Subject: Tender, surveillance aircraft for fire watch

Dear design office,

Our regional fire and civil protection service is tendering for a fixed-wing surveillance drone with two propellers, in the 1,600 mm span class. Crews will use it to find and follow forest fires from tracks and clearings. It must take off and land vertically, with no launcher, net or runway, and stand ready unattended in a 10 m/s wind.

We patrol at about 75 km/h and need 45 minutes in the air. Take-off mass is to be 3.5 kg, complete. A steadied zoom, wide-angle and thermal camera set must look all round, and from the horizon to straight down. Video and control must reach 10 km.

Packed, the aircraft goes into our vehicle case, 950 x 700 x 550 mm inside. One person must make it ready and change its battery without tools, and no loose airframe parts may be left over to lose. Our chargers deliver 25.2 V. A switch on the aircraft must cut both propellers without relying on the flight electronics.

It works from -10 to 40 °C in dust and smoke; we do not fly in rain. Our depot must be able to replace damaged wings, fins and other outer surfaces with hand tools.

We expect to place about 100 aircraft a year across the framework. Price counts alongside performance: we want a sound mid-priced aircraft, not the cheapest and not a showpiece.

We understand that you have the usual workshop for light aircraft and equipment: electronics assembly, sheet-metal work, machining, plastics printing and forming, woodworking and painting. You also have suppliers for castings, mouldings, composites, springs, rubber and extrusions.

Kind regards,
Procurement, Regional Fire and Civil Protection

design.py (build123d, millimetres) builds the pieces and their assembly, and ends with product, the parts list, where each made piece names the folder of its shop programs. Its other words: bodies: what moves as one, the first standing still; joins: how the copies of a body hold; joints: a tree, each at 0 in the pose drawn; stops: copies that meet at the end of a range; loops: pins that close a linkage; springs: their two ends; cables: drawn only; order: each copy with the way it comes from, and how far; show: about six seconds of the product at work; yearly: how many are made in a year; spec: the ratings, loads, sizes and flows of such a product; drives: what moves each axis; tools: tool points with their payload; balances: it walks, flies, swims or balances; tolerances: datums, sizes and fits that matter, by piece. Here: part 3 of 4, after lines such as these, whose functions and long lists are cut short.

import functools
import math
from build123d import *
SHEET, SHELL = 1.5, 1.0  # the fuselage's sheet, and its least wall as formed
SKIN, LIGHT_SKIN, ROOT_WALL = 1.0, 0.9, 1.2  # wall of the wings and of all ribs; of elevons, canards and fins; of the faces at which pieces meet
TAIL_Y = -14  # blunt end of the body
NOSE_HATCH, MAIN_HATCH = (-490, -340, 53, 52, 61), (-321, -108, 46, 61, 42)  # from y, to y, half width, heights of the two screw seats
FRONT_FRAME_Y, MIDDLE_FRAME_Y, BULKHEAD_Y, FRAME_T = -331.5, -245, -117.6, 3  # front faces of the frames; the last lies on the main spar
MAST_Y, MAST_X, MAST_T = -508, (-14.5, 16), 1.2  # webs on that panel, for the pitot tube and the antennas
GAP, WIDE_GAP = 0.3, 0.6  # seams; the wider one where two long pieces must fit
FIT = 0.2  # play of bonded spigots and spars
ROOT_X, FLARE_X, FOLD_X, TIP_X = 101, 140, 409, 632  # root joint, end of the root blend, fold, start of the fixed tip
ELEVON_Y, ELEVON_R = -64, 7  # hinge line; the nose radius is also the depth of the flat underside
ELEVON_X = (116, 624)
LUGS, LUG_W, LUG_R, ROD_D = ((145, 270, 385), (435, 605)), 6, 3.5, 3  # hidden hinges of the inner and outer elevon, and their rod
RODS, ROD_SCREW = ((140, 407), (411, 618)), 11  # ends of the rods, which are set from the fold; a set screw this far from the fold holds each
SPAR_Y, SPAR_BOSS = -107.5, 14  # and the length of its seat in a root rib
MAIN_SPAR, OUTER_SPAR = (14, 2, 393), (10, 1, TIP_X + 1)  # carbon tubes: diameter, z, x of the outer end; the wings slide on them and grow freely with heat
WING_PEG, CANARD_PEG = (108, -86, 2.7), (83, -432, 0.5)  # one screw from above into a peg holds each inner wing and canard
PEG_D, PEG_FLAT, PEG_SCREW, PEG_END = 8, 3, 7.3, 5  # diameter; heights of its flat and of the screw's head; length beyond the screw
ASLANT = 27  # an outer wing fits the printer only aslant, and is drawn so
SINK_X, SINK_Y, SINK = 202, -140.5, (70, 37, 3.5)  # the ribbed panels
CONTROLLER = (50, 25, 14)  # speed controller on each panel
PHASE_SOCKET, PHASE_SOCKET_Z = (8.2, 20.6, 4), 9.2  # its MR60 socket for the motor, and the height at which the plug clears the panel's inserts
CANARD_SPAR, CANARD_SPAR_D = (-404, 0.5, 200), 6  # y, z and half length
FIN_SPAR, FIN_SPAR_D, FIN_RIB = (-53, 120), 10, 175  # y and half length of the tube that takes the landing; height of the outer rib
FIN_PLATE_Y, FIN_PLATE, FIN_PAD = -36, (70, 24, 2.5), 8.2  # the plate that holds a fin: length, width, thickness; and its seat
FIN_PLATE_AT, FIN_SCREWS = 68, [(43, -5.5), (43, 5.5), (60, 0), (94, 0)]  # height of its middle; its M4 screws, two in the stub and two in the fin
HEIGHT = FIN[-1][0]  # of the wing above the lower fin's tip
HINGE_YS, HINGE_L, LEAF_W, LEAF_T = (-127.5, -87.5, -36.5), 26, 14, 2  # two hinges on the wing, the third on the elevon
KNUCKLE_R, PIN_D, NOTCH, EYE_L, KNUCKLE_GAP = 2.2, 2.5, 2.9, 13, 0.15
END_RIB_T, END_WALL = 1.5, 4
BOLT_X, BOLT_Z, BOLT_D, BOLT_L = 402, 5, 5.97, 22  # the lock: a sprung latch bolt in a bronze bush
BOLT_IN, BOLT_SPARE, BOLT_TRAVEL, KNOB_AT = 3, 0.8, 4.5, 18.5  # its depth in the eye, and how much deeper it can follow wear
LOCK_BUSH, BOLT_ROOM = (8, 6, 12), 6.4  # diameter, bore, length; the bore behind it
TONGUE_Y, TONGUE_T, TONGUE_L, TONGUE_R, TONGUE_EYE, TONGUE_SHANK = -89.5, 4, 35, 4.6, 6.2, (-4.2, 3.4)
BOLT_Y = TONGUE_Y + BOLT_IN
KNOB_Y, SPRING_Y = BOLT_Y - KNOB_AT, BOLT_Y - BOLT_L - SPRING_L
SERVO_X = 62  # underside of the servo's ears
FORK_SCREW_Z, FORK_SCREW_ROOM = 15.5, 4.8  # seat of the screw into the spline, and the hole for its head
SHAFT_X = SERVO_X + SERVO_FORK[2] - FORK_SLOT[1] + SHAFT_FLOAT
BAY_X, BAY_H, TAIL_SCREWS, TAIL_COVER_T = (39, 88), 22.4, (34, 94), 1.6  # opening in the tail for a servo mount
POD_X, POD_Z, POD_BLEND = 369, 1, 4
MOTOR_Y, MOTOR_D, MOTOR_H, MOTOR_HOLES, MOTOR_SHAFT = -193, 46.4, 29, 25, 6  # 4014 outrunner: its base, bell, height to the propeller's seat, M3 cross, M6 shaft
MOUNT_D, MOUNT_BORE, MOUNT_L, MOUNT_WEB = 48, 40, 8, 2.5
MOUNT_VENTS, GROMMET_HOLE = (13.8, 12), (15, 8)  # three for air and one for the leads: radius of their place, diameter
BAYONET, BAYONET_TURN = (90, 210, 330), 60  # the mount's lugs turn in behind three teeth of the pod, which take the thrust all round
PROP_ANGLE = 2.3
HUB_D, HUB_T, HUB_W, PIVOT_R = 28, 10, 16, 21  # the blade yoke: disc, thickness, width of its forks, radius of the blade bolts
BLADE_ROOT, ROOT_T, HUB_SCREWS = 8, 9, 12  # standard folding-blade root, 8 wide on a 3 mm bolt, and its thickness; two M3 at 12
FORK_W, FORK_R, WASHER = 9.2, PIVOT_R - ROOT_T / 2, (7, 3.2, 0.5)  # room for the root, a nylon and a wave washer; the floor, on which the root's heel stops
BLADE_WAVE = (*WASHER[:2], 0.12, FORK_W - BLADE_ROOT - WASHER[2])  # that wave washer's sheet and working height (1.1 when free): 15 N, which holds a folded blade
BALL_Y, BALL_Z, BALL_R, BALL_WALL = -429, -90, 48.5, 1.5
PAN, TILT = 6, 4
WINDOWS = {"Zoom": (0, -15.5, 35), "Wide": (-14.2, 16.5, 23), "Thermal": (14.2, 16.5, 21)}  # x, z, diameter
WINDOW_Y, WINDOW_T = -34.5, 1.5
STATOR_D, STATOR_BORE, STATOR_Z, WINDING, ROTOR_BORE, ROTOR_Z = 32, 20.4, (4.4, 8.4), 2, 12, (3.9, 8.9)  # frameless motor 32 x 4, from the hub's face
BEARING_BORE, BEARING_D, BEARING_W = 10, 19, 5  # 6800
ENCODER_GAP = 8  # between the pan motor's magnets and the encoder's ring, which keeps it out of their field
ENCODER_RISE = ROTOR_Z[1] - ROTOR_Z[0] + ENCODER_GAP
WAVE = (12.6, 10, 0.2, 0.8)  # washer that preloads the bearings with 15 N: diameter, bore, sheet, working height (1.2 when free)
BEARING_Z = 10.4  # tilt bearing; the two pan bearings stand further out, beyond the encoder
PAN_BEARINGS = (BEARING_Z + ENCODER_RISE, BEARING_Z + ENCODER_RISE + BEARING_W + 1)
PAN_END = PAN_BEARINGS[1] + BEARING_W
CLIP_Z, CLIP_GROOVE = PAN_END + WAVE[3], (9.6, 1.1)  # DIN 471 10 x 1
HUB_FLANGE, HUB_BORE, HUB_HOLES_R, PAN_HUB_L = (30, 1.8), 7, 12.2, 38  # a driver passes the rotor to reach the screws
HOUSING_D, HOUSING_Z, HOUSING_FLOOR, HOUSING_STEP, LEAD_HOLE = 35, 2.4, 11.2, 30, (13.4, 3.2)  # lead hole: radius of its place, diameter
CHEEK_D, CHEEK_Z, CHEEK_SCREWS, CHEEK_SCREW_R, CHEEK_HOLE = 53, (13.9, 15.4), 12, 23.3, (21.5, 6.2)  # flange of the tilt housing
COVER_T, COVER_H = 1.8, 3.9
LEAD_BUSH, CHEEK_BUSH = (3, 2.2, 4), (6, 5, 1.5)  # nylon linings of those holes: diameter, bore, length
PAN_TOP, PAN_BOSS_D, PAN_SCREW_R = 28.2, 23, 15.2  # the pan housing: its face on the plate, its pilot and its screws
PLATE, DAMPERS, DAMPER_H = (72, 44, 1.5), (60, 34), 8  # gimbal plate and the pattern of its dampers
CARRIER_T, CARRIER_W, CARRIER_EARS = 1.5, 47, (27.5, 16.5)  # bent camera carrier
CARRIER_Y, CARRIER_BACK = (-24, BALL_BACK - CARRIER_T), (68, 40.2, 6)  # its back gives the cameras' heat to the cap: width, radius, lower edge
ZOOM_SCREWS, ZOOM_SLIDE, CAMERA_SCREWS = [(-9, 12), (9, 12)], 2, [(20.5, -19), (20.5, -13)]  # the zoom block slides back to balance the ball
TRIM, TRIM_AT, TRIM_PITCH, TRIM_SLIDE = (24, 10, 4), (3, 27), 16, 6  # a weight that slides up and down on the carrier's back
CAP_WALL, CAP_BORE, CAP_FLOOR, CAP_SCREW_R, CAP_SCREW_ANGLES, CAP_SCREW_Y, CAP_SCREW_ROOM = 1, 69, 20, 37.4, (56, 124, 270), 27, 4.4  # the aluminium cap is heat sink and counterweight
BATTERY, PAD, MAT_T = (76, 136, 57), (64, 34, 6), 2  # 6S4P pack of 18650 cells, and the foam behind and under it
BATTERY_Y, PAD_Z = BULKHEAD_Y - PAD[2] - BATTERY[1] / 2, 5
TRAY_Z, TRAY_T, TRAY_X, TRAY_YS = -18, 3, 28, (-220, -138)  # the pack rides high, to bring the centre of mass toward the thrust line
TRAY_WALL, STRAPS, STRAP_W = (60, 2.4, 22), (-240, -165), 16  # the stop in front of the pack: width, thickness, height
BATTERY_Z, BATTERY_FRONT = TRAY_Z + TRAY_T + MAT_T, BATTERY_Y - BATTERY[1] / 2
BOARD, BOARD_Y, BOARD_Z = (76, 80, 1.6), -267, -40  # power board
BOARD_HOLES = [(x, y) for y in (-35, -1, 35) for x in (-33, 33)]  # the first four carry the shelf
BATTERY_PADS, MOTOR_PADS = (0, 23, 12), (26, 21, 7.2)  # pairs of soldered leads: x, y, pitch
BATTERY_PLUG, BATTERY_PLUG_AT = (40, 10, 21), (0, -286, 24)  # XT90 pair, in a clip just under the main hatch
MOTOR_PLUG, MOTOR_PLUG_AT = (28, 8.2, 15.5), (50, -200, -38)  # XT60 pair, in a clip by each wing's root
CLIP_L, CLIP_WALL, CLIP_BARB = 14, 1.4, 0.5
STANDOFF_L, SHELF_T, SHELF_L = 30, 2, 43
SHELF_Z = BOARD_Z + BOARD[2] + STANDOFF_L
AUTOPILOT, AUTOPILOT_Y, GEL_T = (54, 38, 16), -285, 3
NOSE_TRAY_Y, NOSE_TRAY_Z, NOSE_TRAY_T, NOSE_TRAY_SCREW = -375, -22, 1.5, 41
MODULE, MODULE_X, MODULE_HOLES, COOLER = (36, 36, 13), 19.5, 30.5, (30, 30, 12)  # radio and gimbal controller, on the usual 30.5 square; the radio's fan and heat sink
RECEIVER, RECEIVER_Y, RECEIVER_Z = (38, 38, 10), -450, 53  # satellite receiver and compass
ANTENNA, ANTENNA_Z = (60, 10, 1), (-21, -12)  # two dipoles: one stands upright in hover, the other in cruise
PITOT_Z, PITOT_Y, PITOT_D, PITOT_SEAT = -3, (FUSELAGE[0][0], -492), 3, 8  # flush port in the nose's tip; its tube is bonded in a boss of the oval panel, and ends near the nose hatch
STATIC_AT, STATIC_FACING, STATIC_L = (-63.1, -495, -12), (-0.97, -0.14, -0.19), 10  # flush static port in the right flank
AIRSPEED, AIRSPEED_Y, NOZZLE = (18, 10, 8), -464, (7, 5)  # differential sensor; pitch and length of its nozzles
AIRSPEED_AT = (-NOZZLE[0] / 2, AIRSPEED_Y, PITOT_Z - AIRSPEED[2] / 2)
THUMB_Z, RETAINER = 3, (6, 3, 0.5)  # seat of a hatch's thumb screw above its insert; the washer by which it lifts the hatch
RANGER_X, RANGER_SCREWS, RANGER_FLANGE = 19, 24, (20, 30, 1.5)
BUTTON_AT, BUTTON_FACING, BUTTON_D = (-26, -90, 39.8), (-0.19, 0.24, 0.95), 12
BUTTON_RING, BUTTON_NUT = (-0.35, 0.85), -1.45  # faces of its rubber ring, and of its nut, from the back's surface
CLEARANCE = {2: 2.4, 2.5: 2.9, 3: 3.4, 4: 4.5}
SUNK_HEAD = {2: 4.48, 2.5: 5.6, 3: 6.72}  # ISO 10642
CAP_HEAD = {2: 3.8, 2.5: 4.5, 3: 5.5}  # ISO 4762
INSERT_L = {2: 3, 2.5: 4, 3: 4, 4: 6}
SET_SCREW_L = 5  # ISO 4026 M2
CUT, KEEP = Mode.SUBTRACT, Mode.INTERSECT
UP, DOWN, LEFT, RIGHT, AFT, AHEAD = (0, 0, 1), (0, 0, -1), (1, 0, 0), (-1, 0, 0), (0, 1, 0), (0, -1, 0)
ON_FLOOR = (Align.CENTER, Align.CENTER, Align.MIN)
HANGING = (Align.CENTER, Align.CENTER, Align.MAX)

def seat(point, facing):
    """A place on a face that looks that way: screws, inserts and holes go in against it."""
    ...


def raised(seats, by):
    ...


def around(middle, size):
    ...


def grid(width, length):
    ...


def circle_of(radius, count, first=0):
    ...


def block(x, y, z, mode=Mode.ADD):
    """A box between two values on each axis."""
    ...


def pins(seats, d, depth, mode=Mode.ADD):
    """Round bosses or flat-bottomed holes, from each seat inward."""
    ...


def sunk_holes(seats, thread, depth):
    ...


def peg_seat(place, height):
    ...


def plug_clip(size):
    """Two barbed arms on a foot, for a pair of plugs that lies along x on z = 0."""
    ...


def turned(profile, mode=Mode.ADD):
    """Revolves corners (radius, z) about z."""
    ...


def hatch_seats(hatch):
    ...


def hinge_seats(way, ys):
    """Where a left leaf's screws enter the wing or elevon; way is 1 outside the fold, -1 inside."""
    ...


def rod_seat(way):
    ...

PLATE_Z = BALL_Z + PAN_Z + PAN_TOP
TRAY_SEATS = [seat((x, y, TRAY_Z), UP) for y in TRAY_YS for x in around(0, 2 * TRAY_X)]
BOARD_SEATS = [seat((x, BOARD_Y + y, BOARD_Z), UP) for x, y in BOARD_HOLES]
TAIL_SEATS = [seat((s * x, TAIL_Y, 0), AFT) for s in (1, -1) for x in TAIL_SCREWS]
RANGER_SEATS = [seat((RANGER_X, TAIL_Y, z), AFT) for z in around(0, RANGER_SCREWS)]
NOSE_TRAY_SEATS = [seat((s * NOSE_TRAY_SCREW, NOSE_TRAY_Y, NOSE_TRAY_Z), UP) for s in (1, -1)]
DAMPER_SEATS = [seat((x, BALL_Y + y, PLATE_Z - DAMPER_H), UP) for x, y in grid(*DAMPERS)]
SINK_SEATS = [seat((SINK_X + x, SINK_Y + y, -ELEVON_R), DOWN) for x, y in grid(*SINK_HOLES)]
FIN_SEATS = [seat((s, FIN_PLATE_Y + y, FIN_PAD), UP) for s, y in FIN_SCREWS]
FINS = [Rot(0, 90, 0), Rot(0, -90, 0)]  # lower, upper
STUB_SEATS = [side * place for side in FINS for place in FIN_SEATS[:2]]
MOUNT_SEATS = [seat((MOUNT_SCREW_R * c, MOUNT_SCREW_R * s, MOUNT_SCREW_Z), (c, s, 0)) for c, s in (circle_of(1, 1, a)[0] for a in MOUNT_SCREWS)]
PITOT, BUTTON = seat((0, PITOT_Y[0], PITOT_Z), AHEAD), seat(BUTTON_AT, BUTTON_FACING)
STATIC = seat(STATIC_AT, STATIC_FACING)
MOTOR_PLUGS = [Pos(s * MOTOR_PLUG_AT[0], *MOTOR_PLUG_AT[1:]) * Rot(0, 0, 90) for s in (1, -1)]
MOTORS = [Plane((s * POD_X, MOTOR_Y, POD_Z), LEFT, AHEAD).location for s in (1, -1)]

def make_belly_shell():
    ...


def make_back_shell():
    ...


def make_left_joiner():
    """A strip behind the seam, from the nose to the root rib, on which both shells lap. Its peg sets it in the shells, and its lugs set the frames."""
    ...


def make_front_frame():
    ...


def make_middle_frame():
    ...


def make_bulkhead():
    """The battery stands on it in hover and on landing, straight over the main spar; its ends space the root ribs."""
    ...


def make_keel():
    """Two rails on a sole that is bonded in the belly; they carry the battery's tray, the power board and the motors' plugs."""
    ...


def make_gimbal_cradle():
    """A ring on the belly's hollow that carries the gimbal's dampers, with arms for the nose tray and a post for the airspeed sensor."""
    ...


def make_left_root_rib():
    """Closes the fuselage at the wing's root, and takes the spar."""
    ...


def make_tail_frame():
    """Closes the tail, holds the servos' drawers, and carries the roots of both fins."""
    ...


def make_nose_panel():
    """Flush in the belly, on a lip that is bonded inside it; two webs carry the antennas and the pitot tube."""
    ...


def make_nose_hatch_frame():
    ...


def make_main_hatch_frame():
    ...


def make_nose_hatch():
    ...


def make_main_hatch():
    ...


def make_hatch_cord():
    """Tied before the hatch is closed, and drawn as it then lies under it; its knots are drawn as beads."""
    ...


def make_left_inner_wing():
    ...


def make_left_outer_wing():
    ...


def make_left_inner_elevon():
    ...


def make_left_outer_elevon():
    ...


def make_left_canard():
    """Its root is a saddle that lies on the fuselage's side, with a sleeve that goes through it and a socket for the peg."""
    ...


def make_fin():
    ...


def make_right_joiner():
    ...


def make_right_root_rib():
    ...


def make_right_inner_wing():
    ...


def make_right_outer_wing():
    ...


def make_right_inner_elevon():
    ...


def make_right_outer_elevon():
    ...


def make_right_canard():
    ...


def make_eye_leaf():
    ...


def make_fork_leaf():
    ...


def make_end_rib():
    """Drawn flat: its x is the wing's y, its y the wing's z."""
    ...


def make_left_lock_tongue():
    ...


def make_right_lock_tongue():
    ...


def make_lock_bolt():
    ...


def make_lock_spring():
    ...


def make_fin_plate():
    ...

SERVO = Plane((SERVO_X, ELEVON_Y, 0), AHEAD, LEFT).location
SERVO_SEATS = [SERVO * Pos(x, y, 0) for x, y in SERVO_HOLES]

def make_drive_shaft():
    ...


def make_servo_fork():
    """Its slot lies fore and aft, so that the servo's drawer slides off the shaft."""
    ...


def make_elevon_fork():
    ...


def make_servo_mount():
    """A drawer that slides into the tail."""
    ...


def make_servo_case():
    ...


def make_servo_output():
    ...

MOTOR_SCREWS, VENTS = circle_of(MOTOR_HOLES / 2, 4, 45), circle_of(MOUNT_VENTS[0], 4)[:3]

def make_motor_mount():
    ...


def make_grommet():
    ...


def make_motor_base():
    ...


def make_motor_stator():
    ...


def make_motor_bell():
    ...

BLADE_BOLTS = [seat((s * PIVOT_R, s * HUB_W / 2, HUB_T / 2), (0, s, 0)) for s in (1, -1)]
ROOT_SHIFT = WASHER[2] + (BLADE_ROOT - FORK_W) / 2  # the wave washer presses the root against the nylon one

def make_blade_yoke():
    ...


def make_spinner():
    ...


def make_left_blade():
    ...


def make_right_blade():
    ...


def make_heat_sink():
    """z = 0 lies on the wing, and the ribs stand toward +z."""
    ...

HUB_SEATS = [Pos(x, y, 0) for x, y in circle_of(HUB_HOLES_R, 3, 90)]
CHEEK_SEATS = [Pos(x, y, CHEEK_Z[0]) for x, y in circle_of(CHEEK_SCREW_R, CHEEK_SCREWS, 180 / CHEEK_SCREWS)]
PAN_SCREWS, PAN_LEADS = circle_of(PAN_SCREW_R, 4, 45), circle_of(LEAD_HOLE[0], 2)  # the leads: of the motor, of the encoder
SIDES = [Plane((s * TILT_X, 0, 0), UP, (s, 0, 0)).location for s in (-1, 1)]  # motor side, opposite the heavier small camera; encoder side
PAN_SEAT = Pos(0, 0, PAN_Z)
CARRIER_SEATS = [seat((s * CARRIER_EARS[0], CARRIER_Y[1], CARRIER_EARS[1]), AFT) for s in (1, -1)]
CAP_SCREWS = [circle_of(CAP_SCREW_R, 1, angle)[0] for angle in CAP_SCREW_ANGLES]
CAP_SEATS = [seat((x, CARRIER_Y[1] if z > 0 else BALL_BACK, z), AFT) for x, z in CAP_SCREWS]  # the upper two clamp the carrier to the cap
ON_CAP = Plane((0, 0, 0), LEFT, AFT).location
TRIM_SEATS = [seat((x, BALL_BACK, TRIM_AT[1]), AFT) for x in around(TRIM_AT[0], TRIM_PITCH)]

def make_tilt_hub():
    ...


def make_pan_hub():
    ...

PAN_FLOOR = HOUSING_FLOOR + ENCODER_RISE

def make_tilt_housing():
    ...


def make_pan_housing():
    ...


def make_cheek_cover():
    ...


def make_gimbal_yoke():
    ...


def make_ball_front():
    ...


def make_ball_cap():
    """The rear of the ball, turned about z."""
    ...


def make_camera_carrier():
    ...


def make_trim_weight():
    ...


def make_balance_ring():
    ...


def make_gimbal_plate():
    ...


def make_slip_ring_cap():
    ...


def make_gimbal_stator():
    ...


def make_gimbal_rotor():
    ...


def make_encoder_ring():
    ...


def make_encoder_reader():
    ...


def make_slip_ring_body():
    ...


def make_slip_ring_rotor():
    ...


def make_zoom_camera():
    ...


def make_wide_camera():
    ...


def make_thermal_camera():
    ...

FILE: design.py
def window(name):
    with BuildPart() as glass:
        Cylinder(WINDOWS[name][2] / 2, WINDOW_T, align=ON_FLOOR)
    return glass.part


def make_zoom_window():
    return window("Zoom")


def make_wide_window():
    return window("Wide")


def make_thermal_window():
    return window("Thermal")


def make_damper():
    with BuildPart() as damper:
        turned([(0, -4), (1.5, -4), (1.5, 0), (4, 0), (4, 2), (3.3, DAMPER_H / 2), (4, DAMPER_H - 2), (4, DAMPER_H), (1.5, DAMPER_H), (1.5, 3), (0, 3)])
    return damper.part


def make_battery_tray():
    """In the airframe's coordinates. The straps lie ready under it; its front wall stops the pack and carries the plug's clip."""
    (wide, thick, high), (_, plug_y, plug_z), top = TRAY_WALL, BATTERY_PLUG_AT, TRAY_Z + TRAY_T
    front, back = BATTERY_FRONT - 0.5, BATTERY_FRONT + BATTERY[1] - 1
    with BuildPart() as tray:
        with BuildSketch(Plane.XY.offset(TRAY_Z)):
            with Locations((0, (front - thick + back) / 2)):
                RectangleRounded(BATTERY[0] + 4, back - front + thick, 4)
                with GridLocations(0, 42, 1, 3):
                    RectangleRounded(44, 35, 6, mode=CUT)
            with Locations(*[(s * (BATTERY[0] / 2 + 2), y) for s in (1, -1) for y in STRAPS]):
                Rectangle(4, STRAP_W + 1, mode=CUT)
        extrude(amount=TRAY_T)
        block(around(0, wide), (front - thick, front), (top, top + high))
        block((-CLIP_L - 3, -3), (front - thick, front), (top, plug_z))
        block((-CLIP_L - 3, -3), (plug_y, front), (plug_z - 2, plug_z))
        with BuildSketch(Plane.YZ.offset(-CLIP_L / 2 - 3)):
            Polygon((front, plug_z - 1), (plug_y, plug_z - 1), (front, plug_z - 10), align=None)  # gusset
        extrude(amount=SKIN, both=True)
        with Locations((-CLIP_L / 2 - 3, plug_y, plug_z)):
            add(plug_clip(BATTERY_PLUG))
        sunk_holes(raised(TRAY_SEATS, TRAY_T), 3, TRAY_T)
    return tray.part


def make_autopilot_shelf():
    with BuildPart() as shelf:
        with BuildSketch():
            with Locations((0, AUTOPILOT_Y - BOARD_Y)):
                RectangleRounded(BOARD[0] + 2, SHELF_L, 4)
                RectangleRounded(30, 18, 6, mode=CUT)
            with Locations(*BOARD_HOLES[:4]):
                Circle(CLEARANCE[3] / 2, mode=CUT)
        extrude(amount=SHELF_T)
    return shelf.part


MODULE_SCREWS = [(s * MODULE_X + x, y) for s in (1, -1) for x, y in grid(MODULE_HOLES, MODULE_HOLES)]


def make_nose_tray():
    """Aluminium, to spread the heat of both modules."""
    with BuildPart() as tray:
        with BuildSketch():
            RectangleRounded(2 * MODULE_X + MODULE[0] + 2, MODULE[1] + 2, 3)
            SlotCenterToCenter(2 * NOSE_TRAY_SCREW, 10)
            with GridLocations(2 * NOSE_TRAY_SCREW, 0, 2, 1):
                Circle(CLEARANCE[3] / 2, mode=CUT)
            with Locations(*MODULE_SCREWS):
                Circle(CLEARANCE[2] / 2, mode=CUT)
        extrude(amount=NOSE_TRAY_T)
    return tray.part


def slab(size, corner):
    with BuildSketch() as plan:
        RectangleRounded(*size[:2], corner)
    extrude(plan.sketch, amount=size[2])


def sockets(*places):
    """Mouths of keyed signal sockets."""
    with Locations(*places):
        Box(3.2, 7, 3, align=HANGING, mode=CUT)


def side_socket(point, facing):
    return Plane(point, UP, facing).location


def make_battery_pad():
    with BuildPart() as pad:
        slab(PAD, 6)
    return pad.part


def make_battery_mat():
    with BuildPart() as mat:
        slab((BATTERY[0] - 6, BATTERY[1] - 4, MAT_T), 6)
    return mat.part


def make_gel_pad():
    with BuildPart() as pad:
        slab((AUTOPILOT[0] - 4, AUTOPILOT[1] - 4, GEL_T), 3)
    return pad.part


def make_power_board():
    with BuildPart() as board:
        slab(BOARD, 3)
        with Locations(*BOARD_HOLES):
            Hole(1.6)
        for (x, y, pitch), d in ((BATTERY_PADS, 3.75), (MOTOR_PADS, 3)):  # for leads of 4 and 2.5 mm2
            with Locations(*{(x, y), (-x, y)}), GridLocations(0, pitch, 1, 2):
                Hole(d / 2)
    return board.part


def plug_pair(size):
    """A plug in its socket, along x; two cut corners key it."""
    with BuildPart() as pair:
        Box(*size, align=ON_FLOOR)
        chamfer(pair.edges().filter_by(Axis.X).group_by(Axis.Z)[0], size[1] / 4)
    return pair.part


def make_battery_plug():
    return plug_pair(BATTERY_PLUG)


def make_motor_plug():
    return plug_pair(MOTOR_PLUG)


def make_battery():
    with BuildPart() as pack:
        Box(*BATTERY, align=ON_FLOOR)
        fillet(pack.edges().filter_by(Axis.Y), 9)
        with BuildSketch(Plane.YZ):  # the loop by which it is lifted
            with Locations((sum(STRAPS) / 2 - BATTERY_Y, BATTERY[2])):
                Ellipse(24, 12)
                Ellipse(23, 11, mode=CUT)
        extrude(amount=10, both=True)
    return pack.part


def make_battery_strap():
    high = TRAY_T + MAT_T + BATTERY[2]
    with BuildPart() as strap:
        with BuildSketch(Plane.XZ):
            with Locations((0, high / 2)):
                RectangleRounded(BATTERY[0] + 2, high + 2, 1)
                Rectangle(BATTERY[0], high, mode=CUT)
        extrude(amount=STRAP_W / 2, both=True)
        block((-26, -16), around(0, STRAP_W + 5), (high + 0.2, high + 3))  # buckle
    return strap.part


def make_speed_controller():
    with BuildPart() as unit:
        slab(CONTROLLER, 2)
        with Locations(side_socket((CONTROLLER[0] / 2, 0, PHASE_SOCKET_Z), LEFT)):
            Box(*PHASE_SOCKET, align=HANGING, mode=CUT)  # MR60 socket for the motor
    return unit.part


def make_autopilot():
    w, l, h = AUTOPILOT
    with BuildPart() as unit:
        slab(AUTOPILOT, 3)
        sockets(*[side_socket((s * w / 2, y, z), (s, 0, 0)) for s in (1, -1) for y in (-10, 0, 10) for z in (4.5, 11.5)], *[side_socket((x, -l / 2, 9), AHEAD) for x in (-18, -6, 6, 18)])
    return unit.part


def module():
    with BuildPart() as unit:
        slab(MODULE, 2)
        pins([seat((x, y, 0), DOWN) for x, y in grid(MODULE_HOLES, MODULE_HOLES)], 2, 5, CUT)
        sockets(*[side_socket((x, s * MODULE[1] / 2, 9), (0, s, 0)) for s in (1, -1) for x in (-10, 0, 10)])
    return unit.part


def make_radio():
    return module()


def make_radio_cooler():
    w, l, h = COOLER
    with BuildPart() as unit:
        slab(COOLER, 2)
        pins([Pos(0, 0, h)], w - 2, h / 2, CUT)
        pins([Pos(0, 0, h - 0.5)], w / 2, h / 2)  # the fan's hub; its blades are left out
        with Locations((0, 0, 1.5)), GridLocations(3, 0, 8, 1):
            Box(2, l, h / 2 - 1, align=ON_FLOOR, mode=CUT)
    return unit.part


def make_gimbal_controller():
    return module()


def make_camera_board():
    with BuildPart() as unit:
        slab((24, 14, 4.5), 1)
        sockets(*[side_socket((s * 12, 0, 2.25), (s, 0, 0)) for s in (1, -1)])
    return unit.part


def make_receiver():
    with BuildPart() as unit:
        slab(RECEIVER, 6)
        sockets(side_socket((0, RECEIVER[1] / 2, 4), AFT))
    return unit.part


def make_antenna():
    with BuildPart() as unit:
        slab(ANTENNA, 1)
    return unit.part


def make_airspeed_sensor():
    with BuildPart() as unit:
        slab(AIRSPEED, 1)
        pins([seat((x, -AIRSPEED[1] / 2 - NOZZLE[1], AIRSPEED[2] / 2), AHEAD) for x in around(0, NOZZLE[0])], PITOT_D, NOZZLE[1])
        sockets(side_socket((AIRSPEED[0] / 2, 0, AIRSPEED[2] / 2), LEFT))
    return unit.part


def make_pitot_tube():
    with BuildPart() as port_:
        pins([Location()], PITOT_D, PITOT_Y[1] - PITOT_Y[0])
        Hole(PITOT_D / 2 - 0.5)
    return port_.part


def make_static_port():
    with BuildPart() as port_:
        pins([Location()], PITOT_D, STATIC_L)
        pins([Pos(0, 0, -SHELL - 0.25)], 8, 1)
        Hole(PITOT_D / 2 - 1)
    return port_.part


def hose(stub, nozzle_x):
    """From a stub's inner end to a nozzle of the sensor; it is pushed 4.5 over each."""
    start_, inward, end = stub.position, -stub.z_axis.direction, Vector(nozzle_x, AIRSPEED_Y - AIRSPEED[1] / 2 - NOZZLE[1], PITOT_Z)
    with BuildPart() as length:
        with BuildLine() as run:
            Line(start_ - 4.5 * inward, start_)
            Spline(start_, end, tangents=[inward, AFT])
            Line(end, end + (0, 4.5, 0))
        with BuildSketch(Plane(start_ - 4.5 * inward, z_dir=inward)):
            Circle(PITOT_D / 2 + 0.75)
            Circle(PITOT_D / 2 - 0.25, mode=CUT)  # stretches over the stub and the nozzle
        sweep(path=run.wires()[0])
    return length.part


def make_pitot_hose():
    return hose(seat((0, PITOT_Y[1], PITOT_Z), AHEAD), 0)


def make_static_hose():
    return hose(STATIC * Pos(0, 0, -STATIC_L), -NOZZLE[0])


def make_rangefinder():
    with BuildPart() as unit:
        slab(RANGER_FLANGE, 2)
        with GridLocations(0, RANGER_SCREWS, 1, 2):
            Hole(CLEARANCE[2] / 2)
        block((-8, 8), (-8, 8), (-20, 0))
        pins([Pos(0, y, RANGER_FLANGE[2]) for y in (-4, 4)], 6, 1, CUT)  # lenses
        sockets(seat((0, 0, -20), DOWN))
    return unit.part


def make_arming_button():
    with BuildPart() as button:
        r = BUTTON_D / 2
        turned([(0, -18), (r - 1, -18), (r - 1, -12), (r, -12), (r, 0), (r + 1, 0), (r + 1, 0.7), (r + 0.2, 1.5), (4.6, 1.5), (4.5, 1.8), (0, 1.8)])
        with Locations((0, 0, -18)), GridLocations(5, 0, 2, 1):
            Box(0.5, 2.2, 5, align=HANGING)  # solder tabs
    return button.part


def make_button_nut():
    with BuildPart() as nut:
        with BuildSketch():
            RegularPolygon(BUTTON_D / 2 + 1, 6, major_radius=False)
            Circle(BUTTON_D / 2, mode=CUT)
        extrude(amount=-3)
    return nut.part


# ---- Standard parts
@functools.cache
def tube(d, bore, length):
    with BuildPart() as piece:
        Cylinder(d / 2, length, align=ON_FLOOR)
        if bore:
            Hole(bore / 2)
    return piece.part


def socket(z, across, depth):
    with BuildSketch(Plane.XY.offset(z)) as hexagon:
        RegularPolygon(across / 2, 6, major_radius=False)
    extrude(hexagon.sketch, amount=-depth, mode=CUT)


def shank(d, length):
    return [(d / 2, -length + 0.12 * d), (0.38 * d, -length), (0, -length)]


@functools.cache
def sunk_screw(d, length):  # ISO 10642
    with BuildPart() as screw:
        turned([(0, 0), (SUNK_HEAD[d] / 2, 0), (d / 2, (d - SUNK_HEAD[d]) / 2), *shank(d, length)])
        socket(0, 0.64 * d, 0.44 * d)
    return screw.part


@functools.cache
def cap_screw(d, length):  # ISO 4762
    with BuildPart() as screw:
        turned([(0, d), (CAP_HEAD[d] / 2 - 0.1 * d, d), (CAP_HEAD[d] / 2, 0.9 * d), (CAP_HEAD[d] / 2, 0), (d / 2, 0), *shank(d, length)])
        socket(d, 0.8 * d, 0.55 * d)
    return screw.part


@functools.cache
def button_screw(d, length):  # ISO 7380
    with BuildPart() as screw:
        turned([(0, 0.55 * d), (0.4 * d, 0.55 * d), (0.7 * d, 0.38 * d), (0.95 * d, 0.08 * d), (0.95 * d, 0), (d / 2, 0), *shank(d, length)])
        socket(0.55 * d, 0.64 * d, 0.35 * d)
    return screw.part

def make_set_screw():  # ISO 4026
    with BuildPart() as screw:
        turned([(0, 0), (1, 0), *shank(2, SET_SCREW_L)])
        socket(0, 0.9, 1.9)
    return screw.part


@functools.cache
def insert(d):
    with BuildPart() as bush:
        Cylinder((d + 1) / 2, INSERT_L[d], align=HANGING)
        Hole(d / 2)
    return bush.part


def make_hinge_pin():  # ISO 8750
    with BuildPart() as pin:
        Cylinder(PIN_D / 2, HINGE_L, align=ON_FLOOR)
        chamfer(pin.edges().filter_by(GeomType.CIRCLE), PIN_D / 10)
        Hole(PIN_D / 2 - 0.47)  # its coils are drawn as one wall
    return pin.part


def make_thumb_screw():  # DIN 464 M3 x 6
    with BuildPart() as screw:
        turned([(0, 7.5), (5.7, 7.5), (6, 7.2), (6, 5.3), (5.7, 5), (3, 5), (3, 0), (1.5, 0), *shank(3, 6)])
        with Locations((0, 0, 6.25)), PolarLocations(6, 34):
            Box(0.6, 0.6, 2.5, rotation=(0, 0, 45), mode=CUT)  # straight knurl
    return screw.part


def wave_washer(outer, bore, sheet, high):
    rise = (high - sheet) / 2
    rims = [Edge.make_spline([(x, y, rise + rise * math.cos(3 * math.atan2(y, x))) for x, y in circle_of(d / 2, 36)], periodic=True) for d in (bore, outer)]
    with BuildPart() as washer:
        extrude(Face.make_surface_from_curves(*rims), amount=sheet, dir=UP)
    return washer.part


def make_bearing_inner():
    return tube(12.9, BEARING_BORE, BEARING_W)


def make_bearing_outer():
    with BuildPart() as ring:
        turned([(6.5, 0.3), (8.1, 0.3), (8.1, 0), (BEARING_D / 2, 0), (BEARING_D / 2, BEARING_W), (8.1, BEARING_W), (8.1, BEARING_W - 0.3), (6.5, BEARING_W - 0.3)])
    return ring.part


def make_circlip():
    r = CLIP_GROOVE[0] / 2
    with BuildPart() as ring:
        with BuildSketch():
            with Locations((0, 0.36)):
                Circle(r + 1.44)
            with Locations((0, -5.5)):
                RectangleRounded(8.4, 4.4, 1)  # lugs
            Circle(r, mode=CUT)
            Rectangle(2.4, 12, align=(Align.CENTER, Align.MAX), mode=CUT)
            with Locations((-2.7, -6.1), (2.7, -6.1)):
                Circle(0.75, mode=CUT)
        extrude(amount=1)
    return ring.part


def make_standoff():
    with BuildPart() as post:
        with BuildSketch():
            RegularPolygon(2.75, 6, major_radius=False)
        extrude(amount=STANDOFF_L)
        pins([Location()], 3, 6)
        pins([Pos(0, 0, STANDOFF_L)], 3, 7, CUT)
    return post.part


# ---- Where the copies stand, in the airframe's coordinates; left before right
def other_side(place):
    """The seat that mirrors this one."""
    p, z = place.position, place.z_axis.direction
    return seat((-p.X, p.Y, p.Z), (-z.X, z.Y, z.Z))


def both(seats):
    return [*seats, *map(other_side, seats)]


def within(frames, places):
    return [frame * place for frame in frames for place in places]


GIMBAL = Pos(0, BALL_Y, BALL_Z)
YOKE = GIMBAL * Rot(0, 0, PAN)
BALL = YOKE * Rot(TILT, 0, 0)
PAN_BASE, PAN_SHAFT = GIMBAL * PAN_SEAT, YOKE * PAN_SEAT
CHEEKS, TRUNNIONS = within([YOKE], SIDES), within([BALL], SIDES)
HUBS = [place * Pos(0, 0, MOTOR_H) * Rot(0, 0, s * PROP_ANGLE) for s, place in zip((1, -1), MOTORS)]
BAYS = [Location(), Rot(0, 180, 0)]
HINGES = [Pos(s * FOLD_X, y, -ELEVON_R) * Rot(0, 0, 90 - 90 * s) for s in (1, -1) for y in HINGE_YS]
BEARINGS = [*raised(CHEEKS, BEARING_Z), *(PAN_BASE * Pos(0, 0, z) for z in PAN_BEARINGS)]
ON_NOSE_TRAY = Pos(0, NOSE_TRAY_Y, NOSE_TRAY_Z)
KNOB = (BOLT_X, KNOB_Y, BOLT_Z + 7.6)
HATCH_SEATS = hatch_seats(NOSE_HATCH) + hatch_seats(MAIN_HATCH)
BLADES = within(HUBS, [Location(), Rot(0, 0, 180)])
PEG_SEATS = dict(zip(("Left root rib-1", "Left joiner-1", "Right root rib-1", "Right joiner-1"), both([peg_seat(place, PEG_FLAT) for place in (WING_PEG, CANARD_PEG)])))
ON_BUTTON = BUTTON * Pos(0, 0, BUTTON_RING[1])
SET_SEATS = dict(zip((f"{side} {half} elevon-1" for side in ("Left", "Right") for half in ("inner", "outer")), both([rod_seat(-1), rod_seat(1)])))

INSERTS = {  # by thread: the copy that holds them, and their seats
    2: {"Left inner wing-1": SINK_SEATS, "Right inner wing-1": both(SINK_SEATS)[4:], "Servo mount-1": SERVO_SEATS, "Servo mount-2": within(BAYS[1:], SERVO_SEATS),
        "Gimbal yoke-1": within([PAN_SHAFT], HUB_SEATS) + within(CHEEKS, CHEEK_SEATS), "Ball front-1": within(TRUNNIONS, HUB_SEATS) + within([BALL], CARRIER_SEATS + CAP_SEATS),
        "Tail frame-1": RANGER_SEATS, **{host: [place] for host, place in SET_SEATS.items()}},
    2.5: {f"{side} {half} {part}-1": [place if side == "Left" else other_side(place) for place in hinge_seats(way, ys)]
          for side in ("Left", "Right") for half, way in (("inner", -1), ("outer", 1)) for part, ys in (("wing", HINGE_YS[:2]), ("elevon", HINGE_YS[2:]))},
    3: {"Keel-1": TRAY_SEATS + BOARD_SEATS, "Tail frame-1": TAIL_SEATS, "Gimbal cradle-1": DAMPER_SEATS + NOSE_TRAY_SEATS,
        "Nose hatch frame-1": hatch_seats(NOSE_HATCH), "Main hatch frame-1": hatch_seats(MAIN_HATCH), **{host: [place] for host, place in PEG_SEATS.items()}},
    4: {"Tail frame-1": STUB_SEATS, "Fin-1": within(FINS[:1], FIN_SEATS[2:]), "Fin-2": within(FINS[1:], FIN_SEATS[2:])}}

PLACES = {
    **{f"Insert M{d}": [place for seats in hosts.values() for place in seats] for d, hosts in INSERTS.items()},
    "Fin": FINS,
    "Fin plate": within(FINS, [Pos(FIN_PLATE_AT, FIN_PLATE_Y, FIN_PAD)]),
    "Fin screw": raised(within(FINS, FIN_SEATS), FIN_PLATE[2]),
    "Main spar": [seat((-MAIN_SPAR[2], SPAR_Y, MAIN_SPAR[1]), LEFT)],
    "Outer spar": both([seat((FOLD_X + 2, SPAR_Y, OUTER_SPAR[1]), LEFT)]),
    "Canard spar": [seat((-CANARD_SPAR[2], *CANARD_SPAR[:2]), LEFT)],
    "Fin spar": [Pos(0, FIN_SPAR[0], -FIN_SPAR[1])],
    "Inner rod": both([seat((RODS[0][0], ELEVON_Y, 0), LEFT)]),
    "Outer rod": both([seat((RODS[1][0], ELEVON_Y, 0), LEFT)]),
    "Fork leaf": HINGES,
    "Eye leaf": within(HINGES, [Rot(0, 0, 180)]),
    "Hinge pin": within(HINGES, [seat((0, -HINGE_L / 2, 0), AFT)]),
    "Hinge screw": [place * Pos(0, 0, LEAF_T) for seats in INSERTS[2.5].values() for place in seats],
    "End rib": [Plane((x, 0, 0), AFT, LEFT).location for x in (FOLD_X - END_RIB_T, FOLD_X, -FOLD_X, -FOLD_X - END_RIB_T)],
    "Lock tongue": [Plane((s * BOLT_X, TONGUE_Y + TONGUE_T, BOLT_Z), LEFT, AHEAD).location for s in (1, -1)],
    "Lock bush": both([seat((BOLT_X, TONGUE_Y - FIT, BOLT_Z), AHEAD)]),
    "Lock bolt": [Plane((s * BOLT_X, BOLT_Y - BOLT_L, BOLT_Z), (s, 0, 0), AFT).location for s in (1, -1)],
    "Lock spring": both([seat((BOLT_X, BOLT_Y - BOLT_L, BOLT_Z), AHEAD)]),
    "Lock knob": both([seat(KNOB, UP)]),
    "Servo mount": BAYS,
    "Servo": within(BAYS, [SERVO]),
    "Servo screw": raised(within(BAYS, SERVO_SEATS), 2),
    "Tail screw": raised(TAIL_SEATS, TAIL_COVER_T),
    "Drive shaft": within(BAYS, [SERVO * Pos(0, 0, SHAFT_X - SERVO_X)]),
    "Fork screw": within(BAYS, [SERVO * Pos(0, 0, FORK_SCREW_Z)]),
    "Elevon fork": within(BAYS, [Plane((ELEVON_X[0], ELEVON_Y, 0), AHEAD, RIGHT).location]),
    "Root screw": raised(PEG_SEATS.values(), PEG_SCREW - PEG_FLAT),
    "Heat sink": [Plane((s * SINK_X, SINK_Y, -ELEVON_R), LEFT, DOWN).location for s in (1, -1)],
    "Speed controller": [Pos(s * SINK_X, SINK_Y, -ELEVON_R) * Rot(0, 0, 90 - 90 * s) for s in (1, -1)],
    "Sink screw": raised(both(SINK_SEATS), SINK[2]),
    "Motor screw": within(MOTORS, [seat((x, y, -MOUNT_WEB), DOWN) for x, y in MOTOR_SCREWS]),
    "Grommet": within(MOTORS, [Pos(0, -GROMMET_HOLE[0], 0)]),
    "Mount screw": within(MOTORS, MOUNT_SEATS),
    "Motor bell": raised(HUBS, -MOTOR_H),
    "Blade bolt": within(HUBS, BLADE_BOLTS),
    "Yoke screw": within(HUBS, [Pos(x, 0, HUB_T) for x in around(0, HUB_SCREWS)]),
    "Spinner": raised(HUBS, HUB_T),
    "Left blade": within(BLADES[:2], [Pos(0, ROOT_SHIFT, 0)]),
    "Right blade": within(BLADES[2:], [Pos(0, ROOT_SHIFT, 0)]),
    "Blade washer": within(BLADES, [seat((PIVOT_R, -FORK_W / 2, HUB_T / 2), AFT)]),
    "Blade spring": within(BLADES, [seat((PIVOT_R, ROOT_SHIFT + BLADE_ROOT / 2, HUB_T / 2), AFT)]),
    "Wave washer": [*raised(TRUNNIONS, BEARING_Z - WAVE[3]), PAN_SHAFT * Pos(0, 0, PAN_END)],
    "Gimbal stator": [PAN_BASE, CHEEKS[0]],
    "Gimbal rotor": [PAN_SHAFT, TRUNNIONS[0]],
    "Encoder ring": [PAN_SHAFT * Pos(0, 0, ENCODER_RISE), TRUNNIONS[1]],
    "Encoder reader": [PAN_BASE * Pos(0, 0, ENCODER_RISE), CHEEKS[1] * Rot(0, 0, 180)],
    "Lead bush": [*within(CHEEKS, [Pos(LEAD_HOLE[0], 0, CHEEK_Z[1] - LEAD_BUSH[2])]), *(PAN_BASE * Pos(x, y, PAN_FLOOR) for x, y in PAN_LEADS)],
    "Cheek bush": within(CHEEKS, [Pos(CHEEK_HOLE[0], 0, CHEEK_Z[0])]),
    "Set screw": list(SET_SEATS.values()),
    "Sensor screw": raised(RANGER_SEATS, RANGER_FLANGE[2]),
    "Hub screw": raised(within([PAN_SHAFT, *TRUNNIONS], HUB_SEATS), HUB_FLANGE[1]),
    "Cheek screw": raised(within(CHEEKS, CHEEK_SEATS), CHEEK_Z[1] - CHEEK_Z[0] + COVER_T),
    "Pan screw": [PAN_BASE * Pos(x, y, PAN_TOP + PLATE[2] + 1.5) for x, y in PAN_SCREWS],
    "Damper screw": raised(DAMPER_SEATS, DAMPER_H + PLATE[2]),
    "Camera screw": within([BALL], [Pos(x, y, CARRIER_T) for x, y in ZOOM_SCREWS] + both([seat((x, y, 0), DOWN) for x, y in CAMERA_SCREWS])),
    "Carrier screw": within([BALL], raised(CARRIER_SEATS, CARRIER_T)),
    "Cap screw": within([BALL], [seat((x, CAP_SCREW_Y, z), AFT) for x, z in CAP_SCREWS]),
    "Trim screw": within([BALL], TRIM_SEATS),
    "Tray screw": raised(TRAY_SEATS, TRAY_T),
    "Battery strap": [Pos(0, y, TRAY_Z) for y in STRAPS],
    "Antenna": [Plane((MAST_X[0], MAST_Y - 25, ANTENNA_Z[0]), AFT, RIGHT).location, Plane((MAST_X[1] - 6, MAST_Y, ANTENNA_Z[1]), UP, AFT).location],
    "Standoff": raised(BOARD_SEATS[:4], BOARD[2]),
    "Board screw": raised(BOARD_SEATS[4:], BOARD[2]),
    "Shelf screw": raised(BOARD_SEATS[:4], BOARD[2] + STANDOFF_L + SHELF_T) + raised(NOSE_TRAY_SEATS, NOSE_TRAY_T),
    "Module screw": [ON_NOSE_TRAY * seat((x, y, 0), DOWN) for x, y in MODULE_SCREWS],
    "Hatch washer": raised(HATCH_SEATS, GAP / 2),
    "Hatch screw": raised(HATCH_SEATS, THUMB_Z)}
AIRFRAME = Pos(0, 0, HEIGHT)


def copies(part, places):
    return [AIRFRAME * place * part for place in places]


def station(y):
    return Plane.XZ.offset(-y - FRAME_T).location


def window_seat(name):
    return BALL * seat((WINDOWS[name][0], WINDOW_Y, WINDOWS[name][1]), AHEAD)


if __name__ == "__main__":
    assembly = Compound(children=[
        AIRFRAME * make_belly_shell(),  # Belly shell-1
        AIRFRAME * make_back_shell(),  # Back shell-1
        AIRFRAME * make_left_joiner(),  # Left joiner-1
        AIRFRAME * make_right_joiner(),  # Right joiner-1
        AIRFRAME * station(FRONT_FRAME_Y) * make_front_frame(),  # Front frame-1
        AIRFRAME * station(MIDDLE_FRAME_Y) * make_middle_frame(),  # Middle frame-1
        AIRFRAME * station(BULKHEAD_Y) * make_bulkhead(),  # Bulkhead-1
        AIRFRAME * make_keel(),  # Keel-1
        AIRFRAME * make_gimbal_cradle(),  # Gimbal cradle-1
        AIRFRAME * make_tail_frame(),  # Tail frame-1
        AIRFRAME * make_left_root_rib(),  # Left root rib-1
        AIRFRAME * make_right_root_rib(),  # Right root rib-1
        AIRFRAME * make_nose_hatch_frame(),  # Nose hatch frame-1
        AIRFRAME * make_main_hatch_frame(),  # Main hatch frame-1
        AIRFRAME * make_nose_panel(),  # Nose panel-1
        AIRFRAME * make_nose_hatch(),  # Nose hatch-1
        AIRFRAME * make_main_hatch(),  # Main hatch-1
        AIRFRAME * make_hatch_cord(),  # Hatch cord-1
        AIRFRAME * make_left_inner_wing(),  # Left inner wing-1
        AIRFRAME * make_right_inner_wing(),  # Right inner wing-1
        AIRFRAME * Rot(0, 0, -ASLANT) * make_left_outer_wing(),  # Left outer wing-1
        AIRFRAME * Rot(0, 0, ASLANT) * make_right_outer_wing(),  # Right outer wing-1
        AIRFRAME * make_left_inner_elevon(),  # Left inner elevon-1
        AIRFRAME * make_right_inner_elevon(),  # Right inner elevon-1
        AIRFRAME * make_left_outer_elevon(),  # Left outer elevon-1
        AIRFRAME * make_right_outer_elevon(),  # Right outer elevon-1
        AIRFRAME * make_left_canard(),  # Left canard-1
        AIRFRAME * make_right_canard(),  # Right canard-1
        *copies(make_fin(), FINS),  # Fin
        *copies(make_fin_plate(), PLACES["Fin plate"]),  # Fin plate
        *copies(tube(MAIN_SPAR[0], MAIN_SPAR[0] - 2, 2 * MAIN_SPAR[2]), PLACES["Main spar"]),  # Main spar
        *copies(tube(OUTER_SPAR[0], OUTER_SPAR[0] - 2, OUTER_SPAR[2] - FOLD_X - 2), PLACES["Outer spar"]),  # Outer spar
        *copies(tube(CANARD_SPAR_D, CANARD_SPAR_D - 2, 2 * CANARD_SPAR[2]), PLACES["Canard spar"]),  # Canard spar
        *copies(tube(FIN_SPAR_D, FIN_SPAR_D - 2, 2 * FIN_SPAR[1]), PLACES["Fin spar"]),  # Fin spar
        *copies(tube(ROD_D, 0, RODS[0][1] - RODS[0][0]), PLACES["Inner rod"]),  # Inner rod
        *copies(tube(ROD_D, 0, RODS[1][1] - RODS[1][0]), PLACES["Outer rod"]),  # Outer rod
        *copies(make_fork_leaf(), HINGES),  # Fork leaf
        *copies(make_eye_leaf(), PLACES["Eye leaf"]),  # Eye leaf
        *copies(make_hinge_pin(), PLACES["Hinge pin"]),  # Hinge pin
        *copies(make_end_rib(), PLACES["End rib"]),  # End rib
        AIRFRAME * PLACES["Lock tongue"][0] * make_left_lock_tongue(),  # Left lock tongue-1
        AIRFRAME * PLACES["Lock tongue"][1] * make_right_lock_tongue(),  # Right lock tongue-1
        *copies(tube(*LOCK_BUSH), PLACES["Lock bush"]),  # Lock bush
        *copies(make_lock_bolt(), PLACES["Lock bolt"]),  # Lock bolt
        *copies(make_lock_spring(), PLACES["Lock spring"]),  # Lock spring
        *copies(make_servo_mount(), BAYS),  # Servo mount
        *copies(make_servo_case(), PLACES["Servo"]),  # Servo case
        *copies(make_servo_output(), PLACES["Servo"]),  # Servo output
        *copies(make_drive_shaft(), PLACES["Drive shaft"]),  # Drive shaft
        *copies(make_servo_fork(), PLACES["Servo"]),  # Servo fork
        *copies(make_elevon_fork(), PLACES["Elevon fork"]),  # Elevon fork
        *copies(make_heat_sink(), PLACES["Heat sink"]),  # Heat sink
        *copies(make_speed_controller(), PLACES["Speed controller"]),  # Speed controller
        *copies(make_motor_mount(), MOTORS),  # Motor mount
        *copies(make_grommet(), PLACES["Grommet"]),  # Grommet
        *copies(make_motor_base(), MOTORS),  # Motor base
        *copies(make_motor_stator(), MOTORS),  # Motor stator
        *copies(make_motor_bell(), PLACES["Motor bell"]),  # Motor bell
        *copies(make_blade_yoke(), HUBS),  # Blade yoke
        *copies(make_left_blade(), PLACES["Left blade"]),  # Left blade
        *copies(make_right_blade(), PLACES["Right blade"]),  # Right blade
        *copies(tube(*WASHER), PLACES["Blade washer"]),  # Blade washer
        *copies(wave_washer(*BLADE_WAVE), PLACES["Blade spring"]),  # Blade spring
        *copies(make_spinner(), PLACES["Spinner"]),  # Spinner
        *copies(make_damper(), DAMPER_SEATS),  # Damper
        AIRFRAME * Pos(0, BALL_Y, PLATE_Z) * make_gimbal_plate(),  # Gimbal plate-1
        AIRFRAME * PAN_BASE * make_pan_housing(),  # Pan housing-1
        AIRFRAME * PAN_BASE * make_slip_ring_cap(),  # Slip ring cap-1
        AIRFRAME * PAN_BASE * make_slip_ring_body(),  # Slip ring body-1
        AIRFRAME * PAN_SHAFT * make_slip_ring_rotor(),  # Slip ring rotor-1
        AIRFRAME * PAN_SHAFT * make_pan_hub(),  # Pan hub-1
        AIRFRAME * PAN_SHAFT * Pos(0, 0, CLIP_Z) * make_circlip(),  # Circlip-1
        AIRFRAME * YOKE * make_gimbal_yoke(),  # Gimbal yoke-1
        *copies(make_tilt_housing(), CHEEKS),  # Tilt housing
        *copies(make_cheek_cover(), CHEEKS),  # Cheek cover
        *copies(make_tilt_hub(), TRUNNIONS),  # Tilt hub
        *copies(make_bearing_inner(), BEARINGS),  # Bearing inner
        *copies(make_bearing_outer(), BEARINGS),  # Bearing outer
        *copies(wave_washer(*WAVE), PLACES["Wave washer"]),  # Wave washer
        AIRFRAME * PAN_SHAFT * Pos(0, 0, ROTOR_Z[1]) * tube(ROTOR_BORE + 2, ROTOR_BORE, ENCODER_GAP),  # Encoder spacer-1
        *copies(make_gimbal_stator(), PLACES["Gimbal stator"]),  # Gimbal stator
        *copies(make_gimbal_rotor(), PLACES["Gimbal rotor"]),  # Gimbal rotor
        *copies(make_encoder_ring(), PLACES["Encoder ring"]),  # Encoder ring
        *copies(make_encoder_reader(), PLACES["Encoder reader"]),  # Encoder reader
        AIRFRAME * CHEEKS[1] * Pos(0, 0, STATOR_Z[0]) * make_balance_ring(),  # Balance ring-1
        *copies(tube(*LEAD_BUSH), PLACES["Lead bush"]),  # Lead bush
        *copies(tube(*CHEEK_BUSH), PLACES["Cheek bush"]),  # Cheek bush
        AIRFRAME * BALL * make_ball_front(),  # Ball front-1
        AIRFRAME * BALL * ON_CAP * make_ball_cap(),  # Ball cap-1
        AIRFRAME * BALL * Plane((TRIM_AT[0], CARRIER_Y[1], TRIM_AT[1]), LEFT, AHEAD).location * make_trim_weight(),  # Trim weight-1
        AIRFRAME * BALL * make_camera_carrier(),  # Camera carrier-1
        AIRFRAME * BALL * make_zoom_camera(),  # Zoom camera-1
        AIRFRAME * BALL * make_wide_camera(),  # Wide camera-1
        AIRFRAME * BALL * make_thermal_camera(),  # Thermal camera-1
        AIRFRAME * BALL * Pos(0, 1, CARRIER_T) * make_camera_board(),  # Camera board-1
        AIRFRAME * window_seat("Zoom") * make_zoom_window(),  # Zoom window-1
        AIRFRAME * window_seat("Wide") * make_wide_window(),  # Wide window-1
        AIRFRAME * window_seat("Thermal") * make_thermal_window(),  # Thermal window-1
        AIRFRAME * make_battery_tray(),  # Battery tray-1
        AIRFRAME * Pos(0, BATTERY_Y, TRAY_Z + TRAY_T) * make_battery_mat(),  # Battery mat-1
        AIRFRAME * Pos(0, BATTERY_Y, BATTERY_Z) * make_battery(),  # Battery-1
        AIRFRAME * Plane((0, BULKHEAD_Y, PAD_Z), LEFT, AHEAD).location * make_battery_pad(),  # Battery pad-1
        *copies(make_battery_strap(), PLACES["Battery strap"]),  # Battery strap
        AIRFRAME * Pos(0, BOARD_Y, BOARD_Z) * make_power_board(),  # Power board-1
        AIRFRAME * Pos(BATTERY_PLUG_AT) * make_battery_plug(),  # Battery plug-1
        *copies(make_motor_plug(), MOTOR_PLUGS),  # Motor plug
        *copies(make_standoff(), PLACES["Standoff"]),  # Standoff
        AIRFRAME * Pos(0, BOARD_Y, SHELF_Z) * make_autopilot_shelf(),  # Autopilot shelf-1
        AIRFRAME * Pos(0, AUTOPILOT_Y, SHELF_Z + SHELF_T) * make_gel_pad(),  # Gel pad-1
        AIRFRAME * Pos(0, AUTOPILOT_Y, SHELF_Z + SHELF_T + GEL_T) * make_autopilot(),  # Autopilot-1
        AIRFRAME * ON_NOSE_TRAY * make_nose_tray(),  # Nose tray-1
        AIRFRAME * ON_NOSE_TRAY * Pos(MODULE_X, 0, NOSE_TRAY_T) * make_gimbal_controller(),  # Gimbal controller-1
        AIRFRAME * ON_NOSE_TRAY * Pos(-MODULE_X, 0, NOSE_TRAY_T) * make_radio(),  # Radio-1
        AIRFRAME * ON_NOSE_TRAY * Pos(-MODULE_X, 0, NOSE_TRAY_T + MODULE[2]) * make_radio_cooler(),  # Radio cooler-1
        *copies(make_antenna(), PLACES["Antenna"]),  # Antenna
        AIRFRAME * Pos(0, RECEIVER_Y, RECEIVER_Z - RECEIVER[2]) * make_receiver(),  # Receiver-1
        AIRFRAME * Pos(AIRSPEED_AT) * make_airspeed_sensor(),  # Airspeed sensor-1
        AIRFRAME * PITOT * make_pitot_tube(),  # Pitot tube-1
        AIRFRAME * make_pitot_hose(),  # Pitot hose-1
        AIRFRAME * STATIC * make_static_port(),  # Static port-1
        AIRFRAME * make_static_hose(),  # Static hose-1
        AIRFRAME * Plane((RANGER_X, TAIL_Y, 0), LEFT, AFT).location * make_rangefinder(),  # Rangefinder-1
        AIRFRAME * ON_BUTTON * make_arming_button(),  # Arming button-1
        AIRFRAME * BUTTON * Pos(0, 0, BUTTON_RING[0]) * tube(BUTTON_D + 2, BUTTON_D, BUTTON_RING[1] - BUTTON_RING[0]),  # Button ring-1
        AIRFRAME * BUTTON * Pos(0, 0, BUTTON_NUT) * make_button_nut(),  # Button nut-1
        *copies(insert(2), PLACES["Insert M2"]),  # Insert M2
        *copies(insert(2.5), PLACES["Insert M2.5"]),  # Insert M2.5
        *copies(insert(3), PLACES["Insert M3"]),  # Insert M3
        *copies(insert(4), PLACES["Insert M4"]),  # Insert M4
        *copies(sunk_screw(2.5, 6), PLACES["Hinge screw"]),  # Hinge screw
        *copies(button_screw(4, 8), PLACES["Fin screw"]),  # Fin screw
        *copies(cap_screw(3, 10), PLACES["Lock knob"]),  # Lock knob
        *copies(make_set_screw(), PLACES["Set screw"]),  # Set screw
        *copies(cap_screw(2, 5), PLACES["Sensor screw"]),  # Sensor screw
        *copies(cap_screw(2, 5), PLACES["Servo screw"]),  # Servo screw
        *copies(button_screw(3, 6), PLACES["Tail screw"]),  # Tail screw
        *copies(cap_screw(2.5, 6), PLACES["Fork screw"]),  # Fork screw
        *copies(sunk_screw(3, 8), PLACES["Root screw"]),  # Root screw
        *copies(sunk_screw(2, 6), PLACES["Sink screw"]),  # Sink screw
        *copies(cap_screw(3, 6), PLACES["Motor screw"]),  # Motor screw
        *copies(sunk_screw(3, 8), PLACES["Mount screw"]),  # Mount screw
        *copies(sunk_screw(3, HUB_W), PLACES["Blade bolt"]),  # Blade bolt
        *copies(cap_screw(3, 14), PLACES["Yoke screw"]),  # Yoke screw
        *copies(sunk_screw(2, 5), PLACES["Hub screw"]),  # Hub screw
        *copies(sunk_screw(2, 6), PLACES["Cheek screw"]),  # Cheek screw
        *copies(cap_screw(2, 6), PLACES["Pan screw"]),  # Pan screw
        *copies(button_screw(3, 5), PLACES["Damper screw"]),  # Damper screw
        *copies(cap_screw(2, 5), PLACES["Camera screw"]),  # Camera screw
        *copies(cap_screw(2, 5), PLACES["Carrier screw"]),  # Carrier screw
        *copies(cap_screw(2, 8), PLACES["Cap screw"]),  # Cap screw
        *copies(cap_screw(2, 5), PLACES["Trim screw"]),  # Trim screw
        *copies(button_screw(3, 6), PLACES["Board screw"]),  # Board screw
        *copies(sunk_screw(3, 6), PLACES["Tray screw"]),  # Tray screw
        *copies(button_screw(3, 6), PLACES["Shelf screw"]),  # Shelf screw
        *copies(cap_screw(2, 6), PLACES["Module screw"]),  # Module screw
        *copies(make_thumb_screw(), PLACES["Hatch screw"]),  # Hatch screw
        *copies(tube(*RETAINER), PLACES["Hatch washer"]),  # Hatch washer
    ])


# ---- The product
def at(*point, frame=Location()):
    """A point of the airframe, or of a frame in it, above the floor."""
    return [round(v, 3) for v in (AIRFRAME * frame * Pos(*point)).position]


def way(place, vector=UP):
    return [round(v, 5) for v in (place * Pos(*vector)).position - place.position]


def each(name, *numbers):
    return [f"{name}-{n}" for n in numbers or range(1, len(PLACES[name]) + 1)]


def share(name, part, parts=2):
    """One of equal runs of a piece's copies: by default 1 is the left ones, 2 the right."""
    count = len(PLACES[name]) // parts
    return each(name)[(part - 1) * count:part * count]


def place_of(copy):
    name, _, number = copy.rpartition("-")
    return PLACES[name][int(number) - 1]


INSERTS_OF = {}
for thread, hosts in INSERTS.items():
    for copy, host in zip(each(f"Insert M{thread}"), (host for host, seats in hosts.items() for _ in seats)):
        INSERTS_OF.setdefault(host, []).append(copy)

def hinge_screws(host):
    return [copy.replace("Insert M2.5", "Hinge screw") for copy in INSERTS_OF[host] if "M2.5" in copy]


def put(copies_, origin, travel, **more):
    return {"put": [copies_] if isinstance(copies_, str) else copies_, "from": list(origin), "travel": travel, **more}


def driven(copies_, travel=16):
    """Screws and inserts go in along their own axes."""
    steps = {}
    for copy in copies_:
        steps.setdefault(tuple(v + 0.0 for v in way(place_of(copy))), []).append(copy)
    return [put(alike, origin, travel) for origin, alike in steps.items()]


def start(host):
    return [{"put": [host]}, *driven(INSERTS_OF.get(host, []), 6)]


def unit(name, steps, origin, travel, **more):
    """What is built aside, and then put in as one."""
    return [{"group": name, "steps": steps}, put(f"@{name}", origin, travel, **more)]


def propeller_order(side, n):
    steps = [{"put": [f"Blade yoke-{n}"]}]
    for k, place in enumerate(BLADES[2 * n - 2:2 * n], 1):
        steps += [put(f"{side} blade-{k}", way(place, LEFT), 15), put([f"Blade {part}-{2 * n - 2 + k}" for part in ("washer", "spring")], way(place), 12)]
    return steps + driven(share("Blade bolt", n))


def wing_order(side, n):
    """The inner wing is fitted out and wired on the bench, and then slides onto the spar."""
    out, s = (LEFT, 1) if n == 1 else (RIGHT, -1)
    inward = (-s, 0, 0)
    inner, outer, inner_elevon, outer_elevon = (f"{side} {name}-1" for name in ("inner wing", "outer wing", "inner elevon", "outer elevon"))
    lock = [f"Lock bolt-{n}", f"Lock knob-{n}"]
    motor = [{"put": [f"Motor base-{n}", f"Motor stator-{n}", f"Motor bell-{n}"]}, *unit(f"{side} mount", [{"put": [f"Motor mount-{n}"]}, put(f"Grommet-{n}", AFT, 5)], AFT, 10), *driven(share("Motor screw", n))]
    bench = [
        *start(inner), put(f"Lock spring-{n}", AFT, 70), put(f"Lock bush-{n}", AFT, 45), put(lock[0], AFT, 50), put(lock[1], UP, 12), put(f"End rib-{2 * n - 1}", out, 10),
        *unit(f"{side} motor", motor, AHEAD, 40, turn={"at": at(s * POD_X, MOTOR_Y, POD_Z), "axis": list(AFT), "angle": BAYONET_TURN}), *driven(share("Mount screw", n)),
        *unit(f"{side} controller", [{"put": [f"Heat sink-{n}"]}, put(f"Speed controller-{n}", UP, 10)], DOWN, 15), *driven(share("Sink screw", n)),
        *unit(f"{side} inner elevon", [*start(inner_elevon), put(f"Elevon fork-{n}", inward, 20)], AFT, 70), put(f"Inner rod-{n}", out, 275), *driven([f"Set screw-{2 * n - 1}"])]
    servo = [*start(f"Servo mount-{n}"), put([f"Servo case-{n}", f"Servo output-{n}"], out, 30), *driven(share("Servo screw", n)), put(f"Servo fork-{n}", out, 6), *driven([f"Fork screw-{n}"])]
    steps = [
        *unit(f"{side} servo", servo, AFT, 75), *driven(share("Tail screw", n)), put(f"Drive shaft-{n}", out, 25),
        *unit(f"{side} inner wing", bench, out, 310), *driven([f"Root screw-{2 * n - 1}"]),
        *unit(f"{side} outer wing", [*start(outer), put(f"Outer spar-{n}", inward, 230), put(f"{side} lock tongue-1", inward, 36), put(f"End rib-{2 * n}", inward, 15),
                                     *unit(f"{side} outer elevon", start(outer_elevon), AFT, 75), put(f"Outer rod-{n}", inward, 215), *driven([f"Set screw-{2 * n}"])],
              out, 15, aside={copy: [0, -BOLT_TRAVEL, 0] for copy in lock})]
    for k in range(3 * n - 2, 3 * n + 1):
        steps += unit(f"hinge {k}", [{"put": [f"Fork leaf-{k}"]}, put(f"Eye leaf-{k}", inward, 10), put(f"Hinge pin-{k}", AFT, 30)], DOWN, 10)
    return steps + [*driven(share("Hinge screw", n)), *unit(f"{side} propeller", propeller_order(side, n), AHEAD, 25), *driven(share("Yoke screw", n)), put(f"Spinner-{n}", AHEAD, 15)]


def bearing(n):
    return [f"Bearing inner-{n}", f"Bearing outer-{n}"]


def cheek_order(n, turning, *standing):
    """The leads from the slip ring lie ready in the yoke, and are plugged before the cover goes on."""
    out = way(CHEEKS[n - 1])
    return [*unit(f"trunnion {n}", [{"put": [f"Tilt hub-{n}"]}, put(turning, out, 15)], out, 20), *driven(share("Hub screw", n + 1, 3), 22), put(f"Wave washer-{n}", out, 8),
            *unit(f"cheek {n}", [{"put": [f"Tilt housing-{n}"]}, put(bearing(n), out, 8), put([f"Lead bush-{n}", f"Cheek bush-{n}"], out, 6), *(put(copy, [-v for v in out], 12) for copy in standing)], out, 16),
            put(f"Cheek cover-{n}", out, 8), *driven(share("Cheek screw", n))]
